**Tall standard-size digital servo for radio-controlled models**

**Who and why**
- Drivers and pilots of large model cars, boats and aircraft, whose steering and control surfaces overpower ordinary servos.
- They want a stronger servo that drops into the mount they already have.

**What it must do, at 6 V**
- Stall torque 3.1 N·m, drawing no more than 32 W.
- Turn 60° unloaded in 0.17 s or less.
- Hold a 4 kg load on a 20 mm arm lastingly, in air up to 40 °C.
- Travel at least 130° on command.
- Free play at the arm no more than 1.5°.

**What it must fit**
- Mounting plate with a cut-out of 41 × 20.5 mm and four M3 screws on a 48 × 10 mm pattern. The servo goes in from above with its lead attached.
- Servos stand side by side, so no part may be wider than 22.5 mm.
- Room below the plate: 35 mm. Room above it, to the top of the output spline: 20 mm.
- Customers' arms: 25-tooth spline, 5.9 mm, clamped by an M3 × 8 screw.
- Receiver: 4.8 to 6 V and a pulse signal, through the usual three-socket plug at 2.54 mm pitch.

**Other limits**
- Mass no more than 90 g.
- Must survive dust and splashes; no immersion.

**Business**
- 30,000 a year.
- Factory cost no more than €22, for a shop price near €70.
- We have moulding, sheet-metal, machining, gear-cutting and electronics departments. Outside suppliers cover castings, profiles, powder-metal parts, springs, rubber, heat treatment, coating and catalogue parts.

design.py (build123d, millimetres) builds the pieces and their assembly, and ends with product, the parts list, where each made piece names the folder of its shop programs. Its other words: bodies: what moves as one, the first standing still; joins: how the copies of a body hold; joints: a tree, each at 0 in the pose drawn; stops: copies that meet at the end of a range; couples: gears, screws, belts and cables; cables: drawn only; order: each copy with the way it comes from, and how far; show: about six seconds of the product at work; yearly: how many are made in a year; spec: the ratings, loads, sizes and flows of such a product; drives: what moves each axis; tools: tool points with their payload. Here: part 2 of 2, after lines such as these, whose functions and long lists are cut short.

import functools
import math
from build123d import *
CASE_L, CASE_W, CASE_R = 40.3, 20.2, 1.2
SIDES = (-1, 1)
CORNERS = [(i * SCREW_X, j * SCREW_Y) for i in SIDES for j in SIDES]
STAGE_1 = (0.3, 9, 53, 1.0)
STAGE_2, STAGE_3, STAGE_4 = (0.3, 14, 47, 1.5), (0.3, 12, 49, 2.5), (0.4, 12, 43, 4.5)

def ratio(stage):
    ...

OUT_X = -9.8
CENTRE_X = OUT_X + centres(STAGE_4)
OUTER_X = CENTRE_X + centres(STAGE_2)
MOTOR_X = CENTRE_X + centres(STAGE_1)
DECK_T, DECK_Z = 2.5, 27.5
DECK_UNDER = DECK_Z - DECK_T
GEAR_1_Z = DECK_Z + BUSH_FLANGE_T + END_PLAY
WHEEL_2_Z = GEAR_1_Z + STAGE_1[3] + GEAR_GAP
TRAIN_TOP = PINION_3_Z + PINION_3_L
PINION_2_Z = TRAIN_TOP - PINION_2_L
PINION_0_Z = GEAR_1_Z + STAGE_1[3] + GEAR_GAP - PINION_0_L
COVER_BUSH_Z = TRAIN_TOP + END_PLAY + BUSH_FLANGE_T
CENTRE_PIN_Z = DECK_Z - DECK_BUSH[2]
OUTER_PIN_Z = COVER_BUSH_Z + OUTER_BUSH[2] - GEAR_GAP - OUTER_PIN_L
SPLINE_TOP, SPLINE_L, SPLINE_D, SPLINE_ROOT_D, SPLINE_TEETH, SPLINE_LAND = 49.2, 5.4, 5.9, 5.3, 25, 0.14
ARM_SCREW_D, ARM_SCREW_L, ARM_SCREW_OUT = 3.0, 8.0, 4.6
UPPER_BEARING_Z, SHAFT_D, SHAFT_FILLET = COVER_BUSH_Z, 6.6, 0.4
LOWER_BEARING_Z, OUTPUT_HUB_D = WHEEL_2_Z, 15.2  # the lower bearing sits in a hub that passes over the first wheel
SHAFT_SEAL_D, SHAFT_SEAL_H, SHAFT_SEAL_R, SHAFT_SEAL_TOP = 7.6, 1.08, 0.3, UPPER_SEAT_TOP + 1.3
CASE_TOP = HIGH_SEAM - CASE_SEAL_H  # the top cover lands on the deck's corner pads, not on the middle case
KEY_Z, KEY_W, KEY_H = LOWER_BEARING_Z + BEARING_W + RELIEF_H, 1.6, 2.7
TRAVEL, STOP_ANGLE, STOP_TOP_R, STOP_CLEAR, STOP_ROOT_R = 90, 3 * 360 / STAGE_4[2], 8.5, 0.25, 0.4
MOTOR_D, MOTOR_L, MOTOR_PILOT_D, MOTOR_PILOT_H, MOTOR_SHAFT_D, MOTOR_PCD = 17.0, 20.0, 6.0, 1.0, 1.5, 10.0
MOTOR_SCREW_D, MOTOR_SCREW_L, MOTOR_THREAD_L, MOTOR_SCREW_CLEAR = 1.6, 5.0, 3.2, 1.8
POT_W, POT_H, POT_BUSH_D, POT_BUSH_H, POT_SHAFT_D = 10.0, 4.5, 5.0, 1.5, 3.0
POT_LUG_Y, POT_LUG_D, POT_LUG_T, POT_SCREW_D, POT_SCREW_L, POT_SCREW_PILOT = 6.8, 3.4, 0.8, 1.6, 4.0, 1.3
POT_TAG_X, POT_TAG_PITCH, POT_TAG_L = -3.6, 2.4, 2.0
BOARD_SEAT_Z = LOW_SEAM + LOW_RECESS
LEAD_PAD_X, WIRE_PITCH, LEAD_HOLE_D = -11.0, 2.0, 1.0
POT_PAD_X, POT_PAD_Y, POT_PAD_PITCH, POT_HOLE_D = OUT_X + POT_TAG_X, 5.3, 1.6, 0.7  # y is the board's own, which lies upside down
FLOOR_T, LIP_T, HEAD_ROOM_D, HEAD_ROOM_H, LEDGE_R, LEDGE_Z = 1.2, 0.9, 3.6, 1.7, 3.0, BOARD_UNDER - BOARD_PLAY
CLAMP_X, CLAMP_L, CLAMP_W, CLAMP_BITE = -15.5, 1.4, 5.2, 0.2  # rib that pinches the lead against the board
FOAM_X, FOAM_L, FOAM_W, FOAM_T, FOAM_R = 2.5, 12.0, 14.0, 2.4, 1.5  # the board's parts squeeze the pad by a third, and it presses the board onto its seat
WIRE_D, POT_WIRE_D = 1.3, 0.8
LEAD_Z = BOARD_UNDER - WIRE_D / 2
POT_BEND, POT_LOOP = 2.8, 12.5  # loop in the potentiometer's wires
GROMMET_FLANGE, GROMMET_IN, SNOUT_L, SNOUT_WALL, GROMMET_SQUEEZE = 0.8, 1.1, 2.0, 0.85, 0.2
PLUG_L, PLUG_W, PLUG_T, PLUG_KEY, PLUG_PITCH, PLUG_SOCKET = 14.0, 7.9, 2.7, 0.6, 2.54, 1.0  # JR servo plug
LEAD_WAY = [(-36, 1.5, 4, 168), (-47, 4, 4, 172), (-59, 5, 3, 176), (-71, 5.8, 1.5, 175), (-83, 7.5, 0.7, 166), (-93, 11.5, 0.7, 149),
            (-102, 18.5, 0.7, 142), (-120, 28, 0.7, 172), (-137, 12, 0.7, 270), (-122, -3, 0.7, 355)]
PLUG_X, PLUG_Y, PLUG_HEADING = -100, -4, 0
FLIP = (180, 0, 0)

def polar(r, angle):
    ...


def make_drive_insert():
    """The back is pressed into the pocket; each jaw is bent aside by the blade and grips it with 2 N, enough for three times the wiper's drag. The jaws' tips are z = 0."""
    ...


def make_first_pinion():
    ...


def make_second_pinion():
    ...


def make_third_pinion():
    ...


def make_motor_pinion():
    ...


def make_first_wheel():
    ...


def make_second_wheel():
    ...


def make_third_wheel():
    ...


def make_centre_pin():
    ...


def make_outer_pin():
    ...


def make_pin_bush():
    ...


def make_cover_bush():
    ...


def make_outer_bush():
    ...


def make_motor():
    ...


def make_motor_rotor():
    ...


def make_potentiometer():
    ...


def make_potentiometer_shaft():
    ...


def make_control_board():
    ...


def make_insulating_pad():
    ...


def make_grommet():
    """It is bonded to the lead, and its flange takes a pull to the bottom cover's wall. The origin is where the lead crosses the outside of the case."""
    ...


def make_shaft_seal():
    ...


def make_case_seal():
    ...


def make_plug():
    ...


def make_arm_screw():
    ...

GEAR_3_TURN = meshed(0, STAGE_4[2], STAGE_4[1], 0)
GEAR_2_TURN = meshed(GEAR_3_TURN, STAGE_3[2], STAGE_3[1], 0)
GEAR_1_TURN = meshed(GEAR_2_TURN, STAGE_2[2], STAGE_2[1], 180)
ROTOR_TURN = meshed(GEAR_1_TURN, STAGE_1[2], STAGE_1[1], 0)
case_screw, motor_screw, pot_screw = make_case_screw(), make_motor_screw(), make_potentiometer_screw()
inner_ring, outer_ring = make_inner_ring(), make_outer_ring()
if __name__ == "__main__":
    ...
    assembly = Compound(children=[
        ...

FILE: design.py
        Location((OUT_X, 0, KEY_Z)) * make_drive_insert(),  # Drive insert-1
        Location((OUT_X, 0, SPLINE_TOP + ARM_SCREW_OUT)) * make_arm_screw(),  # Arm screw-1
        *[Location((OUT_X, 0, z)) * inner_ring for z in (UPPER_BEARING_Z, LOWER_BEARING_Z)],  # Inner ring
        *[Location((OUT_X, 0, z)) * outer_ring for z in (UPPER_BEARING_Z, LOWER_BEARING_Z)],  # Outer ring
        Location((CENTRE_X, 0, TRAIN_TOP), (180, 0, -GEAR_3_TURN)) * make_third_wheel(),  # Third wheel-1
        Location((CENTRE_X, 0, TRAIN_TOP), (180, 0, -GEAR_3_TURN)) * make_third_pinion(),  # Third pinion-1
        Location((OUTER_X, 0, WHEEL_2_Z), GEAR_2_TURN) * make_second_wheel(),  # Second wheel-1
        Location((OUTER_X, 0, PINION_2_Z), GEAR_2_TURN) * make_second_pinion(),  # Second pinion-1
        Location((CENTRE_X, 0, GEAR_1_Z), GEAR_1_TURN) * make_first_wheel(),  # First wheel-1
        Location((CENTRE_X, 0, GEAR_1_Z), GEAR_1_TURN) * make_first_pinion(),  # First pinion-1
        Location((MOTOR_X, 0, PINION_0_Z), ROTOR_TURN) * make_motor_pinion(),  # Motor pinion-1
        Location((CENTRE_X, 0, CENTRE_PIN_Z)) * make_centre_pin(),  # Centre pin-1
        Location((OUTER_X, 0, OUTER_PIN_Z)) * make_outer_pin(),  # Outer pin-1
        Location((CENTRE_X, 0, DECK_Z)) * make_pin_bush(),  # Pin bush-1
        Location((CENTRE_X, 0, COVER_BUSH_Z), FLIP) * make_cover_bush(),  # Cover bush-1
        Location((OUTER_X, 0, COVER_BUSH_Z), FLIP) * make_outer_bush(),  # Outer bush-1
        Location((MOTOR_X, 0, DECK_UNDER)) * make_motor(),  # Motor-1
        Location((MOTOR_X, 0, DECK_UNDER)) * make_motor_rotor(),  # Motor rotor-1
        *[Location((MOTOR_X, j * MOTOR_PCD / 2, DECK_Z)) * motor_screw for j in SIDES],  # Motor screw
        Location((OUT_X, 0, DECK_UNDER)) * make_potentiometer(),  # Potentiometer-1
        Location((OUT_X, 0, DECK_UNDER)) * make_potentiometer_shaft(),  # Potentiometer shaft-1
        *[Location((OUT_X, j * POT_LUG_Y, DECK_UNDER - POT_LUG_T), FLIP) * pot_screw for j in SIDES],  # Potentiometer screw
        Location((0, 0, BOARD_SEAT_Z), FLIP) * make_control_board(),  # Control board-1
        Location((FOAM_X, 0, FLOOR_T)) * make_insulating_pad(),  # Insulating pad-1
        Location((-CASE_L / 2, 0, LEAD_Z)) * make_grommet(),  # Grommet-1
        Location((OUT_X, 0, SHAFT_SEAL_TOP - SHAFT_SEAL_H / 2)) * make_shaft_seal(),  # Shaft seal-1
        Location((0, 0, CASE_TOP)) * make_case_seal(),  # Case seal-1
        Location((PLUG_X, PLUG_Y, 0), PLUG_HEADING) * make_plug(),  # Plug-1
        *[Location((x, y, HEAD_ROOM_H), FLIP) * case_screw for x, y in CORNERS],  # Case screw
    ])


def lead_wire(k, colour):
    """One wire of the flat lead, k places to the +y side of the middle one: from its hole in the board, over the rib, through the grommet, to the plug."""
    def beside(x, y, z, heading, pitch):
        way = polar(1, math.radians(heading))
        return ["case", [x + k * pitch * way.Y, y - k * pitch * way.X, z], [way.X, way.Y, 0]]

    start = beside(LEAD_PAD_X, 0, LEAD_Z, 180, WIRE_PITCH)
    grommet = [beside(x, 0, LEAD_Z, 180, WIRE_D) for x in (CLAMP_X + CLAMP_L / 2, -CASE_L / 2 - SNOUT_L)]
    return {"d": WIRE_D, "finish": colour, "through": [start, *grommet, *[beside(*point, WIRE_D) for point in LEAD_WAY], beside(PLUG_X, PLUG_Y, PLUG_T / 2, PLUG_HEADING, PLUG_PITCH)]}


def pot_wire(k, colour):
    """From a tag of the potentiometer to the board, with a loop of slack so that the board can be drawn out of the case."""
    top, tag_y, pad_y = DECK_UNDER - POT_H - POT_TAG_L, k * POT_TAG_PITCH, k * POT_PAD_PITCH - POT_PAD_Y
    down, middle_y = [0, 0, -1], (tag_y + pad_y) / 2
    points = [(0, tag_y, 0, down), (POT_BEND, tag_y, POT_BEND, [1, 0, 0]), (POT_LOOP - POT_BEND, middle_y, POT_BEND, [1, 0, 0]), (POT_LOOP, middle_y, 2 * POT_BEND, down),
              (POT_LOOP - POT_BEND, middle_y, 3 * POT_BEND, [-1, 0, 0]), (POT_BEND, pad_y, 3 * POT_BEND, [-1, 0, 0]), (0, pad_y, 4 * POT_BEND, down), (0, pad_y, top - BOARD_SEAT_Z, down)]
    return {"d": POT_WIRE_D, "finish": colour, "through": [["case", [POT_PAD_X + x, y, top - drop], way] for x, y, drop, way in points]}


def hinge(name, x):
    return {"name": name, "type": "hinge", "on": "case", "moves": name, "at": [x, 0, DECK_Z], "axis": [0, 0, 1]}


def put(travel, *copies):
    """A step that brings copies in along the shafts: from above, or from below if the travel is negative."""
    return {"put": list(copies), "from": [0, 0, 1 if travel > 0 else -1], "travel": abs(travel)}


NYLON, GEAR_STEEL, CASE_BLACK = "PA6-GF30", "case-hardening steel 16MnCr5", "#34373b plastic"
MOTOR = "coreless DC motor 17 x 20, 6 V, 19700 rpm, 1.0 ohm, 2.8 mNm per A, 14 mNm at 5.3 A, shaft 1.5 with a knurled end 1.2"
POT = "servo potentiometer 5k linear, 10 mm square, 220 degrees, shaft 3 with two flats"
BEARING = "ball bearing 686 open, 6 x 13 x 3.5, 1080 N dynamic, 440 N static"

product = {
    "name": "Digital steel gear servo",
    "yearly": 30000,
    "pieces": {
        "Middle case": {"folder": "middle_case", "material": "aluminium 6063-T6", "finish": "#ff8c14 anodised aluminium"},
        "Top cover": {"folder": "top_cover", "material": NYLON, "finish": CASE_BLACK},
        "Bottom cover": {"folder": "bottom_cover", "material": NYLON, "finish": CASE_BLACK},
        "Gear deck": {"folder": "gear_deck", "material": NYLON, "finish": CASE_BLACK},
        "Label": {"folder": "label", "material": "PET", "finish": "#f5b82e plastic"},
        "Output gear": {"folder": "output_gear", "material": GEAR_STEEL, "finish": "steel"},
        "Third wheel": {"folder": "third_wheel", "material": GEAR_STEEL, "finish": "steel"},
        "Third pinion": {"folder": "third_pinion", "material": GEAR_STEEL, "finish": "steel"},
        "Second wheel": {"folder": "second_wheel", "material": GEAR_STEEL, "finish": "steel"},
        "Second pinion": {"folder": "second_pinion", "material": GEAR_STEEL, "finish": "steel"},
        "First wheel": {"folder": "first_wheel", "material": GEAR_STEEL, "finish": "steel"},
        "First pinion": {"folder": "first_pinion", "material": GEAR_STEEL, "finish": "steel"},
        "Motor pinion": {"folder": "motor_pinion", "material": "brass C360", "finish": "brass"},
        "Drive insert": {"folder": "drive_insert", "material": "acetal (POM)", "finish": "white plastic"},
        "Centre pin": {"bought": "needle roller 2.5 x 15.8 G2, ISO 3096, hardened and ground", "material": "hardened steel, 60 HRC", "finish": "ground steel", "grams": 0.6},
        "Outer pin": {"bought": "needle roller 2 x 9.8 G2, ISO 3096, hardened and ground", "material": "hardened steel, 60 HRC", "finish": "ground steel", "grams": 0.24},
        "Pin bush": {"folder": "pin_bush", "material": "brass C360", "finish": "brass"},
        "Cover bush": {"folder": "cover_bush", "material": "brass C360", "finish": "brass"},
        "Outer bush": {"folder": "outer_bush", "material": "brass C360", "finish": "brass"},
        "Control board": {"folder": "control_board", "material": "FR4"},
        "Insulating pad": {"folder": "insulating_pad", "material": "foam", "finish": "black foam"},
        "Grommet": {"folder": "grommet", "material": "rubber NBR", "finish": "black rubber"},
        "Shaft seal": {"bought": "O-ring 6 x 1, NBR, 70 Shore A", "material": "rubber NBR", "finish": "black rubber", "grams": 0.02},
        "Case seal": {"bought": "O-ring 34 x 0.6 for watch cases, NBR", "material": "rubber NBR", "finish": "black rubber", "grams": 0.04},
        "Motor": {"bought": MOTOR, "material": "steel", "finish": "zinc steel", "grams": 20,
                  "threads": [{"male": False, "d": MOTOR_SCREW_D, "pitch": 0.35, "from": [0, j * MOTOR_PCD / 2, 0], "to": [0, j * MOTOR_PCD / 2, -MOTOR_THREAD_L]} for j in SIDES]},
        "Motor rotor": {"bought": MOTOR, "material": "steel", "finish": "copper", "grams": 3},
        "Potentiometer": {"bought": POT, "material": "PBT-GF30", "finish": "black plastic", "grams": 1.1},
        "Potentiometer shaft": {"bought": POT, "material": "brass", "finish": "brass", "grams": 0.7},
        "Inner ring": {"bought": BEARING, "material": "steel", "finish": "steel", "grams": 0.45},
        "Outer ring": {"bought": BEARING, "material": "steel", "finish": "steel", "grams": 1.45},
        "Plug": {"bought": "JR servo plug for supply and signal, 6 V, 3 A lasting and 6 A peak, 3 crimped sockets at 2.54 mm, keyed", "material": "PA6", "finish": "black plastic", "grams": 0.5},
        "Case screw": {"bought": "TAPPING 1.8x33", "finish": "blackened steel"},
        "Motor screw": {"bought": "ISO7045 M1.6x5"},  # with a locking patch that is not drawn
        "Potentiometer screw": {"bought": "TAPPING 1.6x4"},
        "Arm screw": {"bought": "ISO7380 M3x8", "finish": "stainless steel"},  # stands loose until the user fits an arm under it
    },
    "bodies": {
        "case": ["Middle case-1"],
        "output": ["Output gear-1", "Drive insert-1", "Arm screw-1", "Inner ring-1", "Outer ring-2", "Potentiometer shaft-1"],
        "third gear": ["Third wheel-1", "Third pinion-1"],
        "second gear": ["Second wheel-1", "Second pinion-1"],
        "first gear": ["First wheel-1", "First pinion-1"],
        "rotor": ["Motor rotor-1", "Motor pinion-1"],
    },
    "joins": [
        # The stubs carry the torque on their teeth
        ["Third pinion-1", "Third wheel-1", "press"], ["Second pinion-1", "Second wheel-1", "press"], ["First pinion-1", "First wheel-1", "press"],
        # The knurls of the motor's shaft and of the bushes are drawn smooth
        ["Motor pinion-1", "Motor rotor-1", "press"], ["Pin bush-1", "Gear deck-1", "press"], ["Cover bush-1", "Top cover-1", "press"], ["Outer bush-1", "Top cover-1", "press"],
        ["Outer ring-1", "Top cover-1", "press"], ["Outer ring-2", "Output gear-1", "press"], ["Outer pin-1", "Gear deck-1", "press"],
        ["Drive insert-1", "Output gear-1", "press"],
        ["Control board-1", "Motor-1", "solder"],
        # Label and pad are self-adhesive
        ["Label-1", "Top cover-1", "glue"], ["Insulating pad-1", "Bottom cover-1", "glue"],
    ],
    # Meshes, pins and bearings run in 0.1 ml of synthetic grease, NLGI 2 with molybdenum disulphide, which is not drawn
    "joints": [{**hinge("output", OUT_X), "range": [-TRAVEL, TRAVEL]}, hinge("third gear", CENTRE_X), hinge("second gear", OUTER_X), hinge("first gear", CENTRE_X), hinge("rotor", MOTOR_X)],
    "stops": [{"joint": "output", "at": j * TRAVEL, "between": ["Output gear-1", "Top cover-1"]} for j in SIDES],
    "couples": [
        {"follows": "third gear", "drive": "output", "ratio": -ratio(STAGE_4), "between": ["Third pinion-1", "Output gear-1"]},
        {"follows": "second gear", "drive": "third gear", "ratio": -ratio(STAGE_3), "between": ["Second pinion-1", "Third wheel-1"]},
        {"follows": "first gear", "drive": "second gear", "ratio": -ratio(STAGE_2), "between": ["First pinion-1", "Second wheel-1"]},
        {"follows": "rotor", "drive": "first gear", "ratio": -ratio(STAGE_1), "between": ["Motor pinion-1", "First wheel-1"]},
    ],
    # 6 V over the winding and 0.13 ohm of bridge, shunt, lead and plug drives 5.3 A: 14 mN m x 289 x 0.77 gives 3.1 N m at stall, a quarter of it lasting
    # (3.2 at a friction of 0.08, 3.0 at 0.1). Running free, the motor turns 19500 rpm behind the bridge: 60 degrees in 0.15 s.
    "drives": [{"joint": "output", "by": ["Motor-1", "Motor rotor-1"], "rated": 0.8, "peak": 3.1, "speed": 404, "brake": False}],
    # The payload hangs 20 mm out on the user's arm, for 0.8 N m, and is stated at the spline
    "tools": [{"on": "Output gear-1", "at": [OUT_X, 0, SPLINE_TOP], "payload_kg": 4}],
    # Rail VBAT: 4.8 to 6 V from the receiver on the red wire, back on the brown; 0.25 A running free, 5.3 A stalled.
    # Rail +3V3: the board's regulator, 10 mA, for the controller, the potentiometer and the thermistor.
    # Motor: H-bridge of two N and two P MOSFETs on VBAT, each on its own output and interlocked leg by leg; its tabs are soldered into the board.
    #   Between pulses and in the dead band both P MOSFETs conduct, so the current dies away in the bridge and the motor is braked.
    # Current and heat: a 5 milliohm shunt under the bridge, and a thermistor at the motor's seat. The controller allows 5.3 A for 1 s (25 K in the winding),
    #   then holds the mean to 1.5 A, and stops driving above 80 C.
    # Potentiometer: three wires to +3V3, the controller's 12-bit converter and ground; a lifted wiper is pulled out of range, which brakes the motor.
    # Command: pulses of 800 to 2200 microseconds on the orange wire, for 75 degrees to each side; longer and shorter ones are ignored,
    #   and beyond 80 degrees the bridge only drives back, so the motor never reaches the stops.
    # There is no holding brake or stop button; cutting VBAT takes the torque off the output.
    "cables": [lead_wire(-1, "#ff9a2e plastic"), lead_wire(0, "#e8323c plastic"), lead_wire(1, "#5a382c plastic"),
               pot_wire(-1, "black plastic"), pot_wire(0, "white plastic"), pot_wire(1, "red plastic")],
    "order": [
        {"group": "first gear", "steps": [{"put": ["First wheel-1"]}, put(6, "First pinion-1")]},
        {"group": "second gear", "steps": [{"put": ["Second wheel-1"]}, put(8, "Second pinion-1")]},
        {"group": "third gear", "steps": [{"put": ["Third wheel-1"]}, put(-8, "Third pinion-1")]},
        {"group": "output gear", "steps": [{"put": ["Output gear-1"]}, put(-12, "Drive insert-1"), put(-10, "Inner ring-2", "Outer ring-2")]},
        {"group": "motor", "steps": [{"put": ["Motor-1", "Motor rotor-1"]}, put(6, "Motor pinion-1")]},
        {"group": "deck", "steps": [
            {"put": ["Gear deck-1"]}, put(12, "Pin bush-1", "Outer pin-1"), {"put": ["@first gear"], "from": [0, -1, 0], "travel": 30}, put(22, "Centre pin-1"),
            put(-25, "@motor"), put(15, "Motor screw-1", "Motor screw-2"),
            put(-22, "Potentiometer-1", "Potentiometer shaft-1"), put(-35, "Potentiometer screw-1", "Potentiometer screw-2")]},
        {"group": "top cover", "steps": [{"put": ["Top cover-1"]}, put(-25, "Cover bush-1", "Outer bush-1"), put(-20, "Shaft seal-1"), put(-25, "Inner ring-1", "Outer ring-1")]},
        {"group": "bottom cover", "steps": [{"put": ["Bottom cover-1"]}, put(12, "Insulating pad-1")]},
        # Gears and cover go on by hand force alone, with the potentiometer set to mid-travel, and lift off again for service
        {"put": ["Middle case-1"]}, put(55, "@deck"), put(80, "Case seal-1"), put(85, "@second gear"), put(85, "@output gear"), put(100, "@third gear"), put(140, "@top cover"),
        # Grommet, board and plug really come as one, on the lead that is threaded and soldered beforehand
        # The board is held on its seat in the middle case while the motor's tabs are soldered
        put(-12, "Grommet-1"), put(-22, "Control board-1"), put(10, "Plug-1"), put(-48, "@bottom cover"),
        put(-88, *[f"Case screw-{k}" for k in (1, 2, 3, 4)]), put(150, "Label-1"), put(152, "Arm screw-1"),
    ],
    "show": [{"move": {"output": 65}, "seconds": 1.5}, {"move": {"output": -65}, "seconds": 2.5}, {"move": {"output": 30}, "seconds": 1.3}, {"move": {"output": 0}, "seconds": 0.7}],
    "spec": {"grams": 79, "volts": 6, "watts": 32, "loads": [{"joint": "output", "newton_metres": 3.1}]},
}
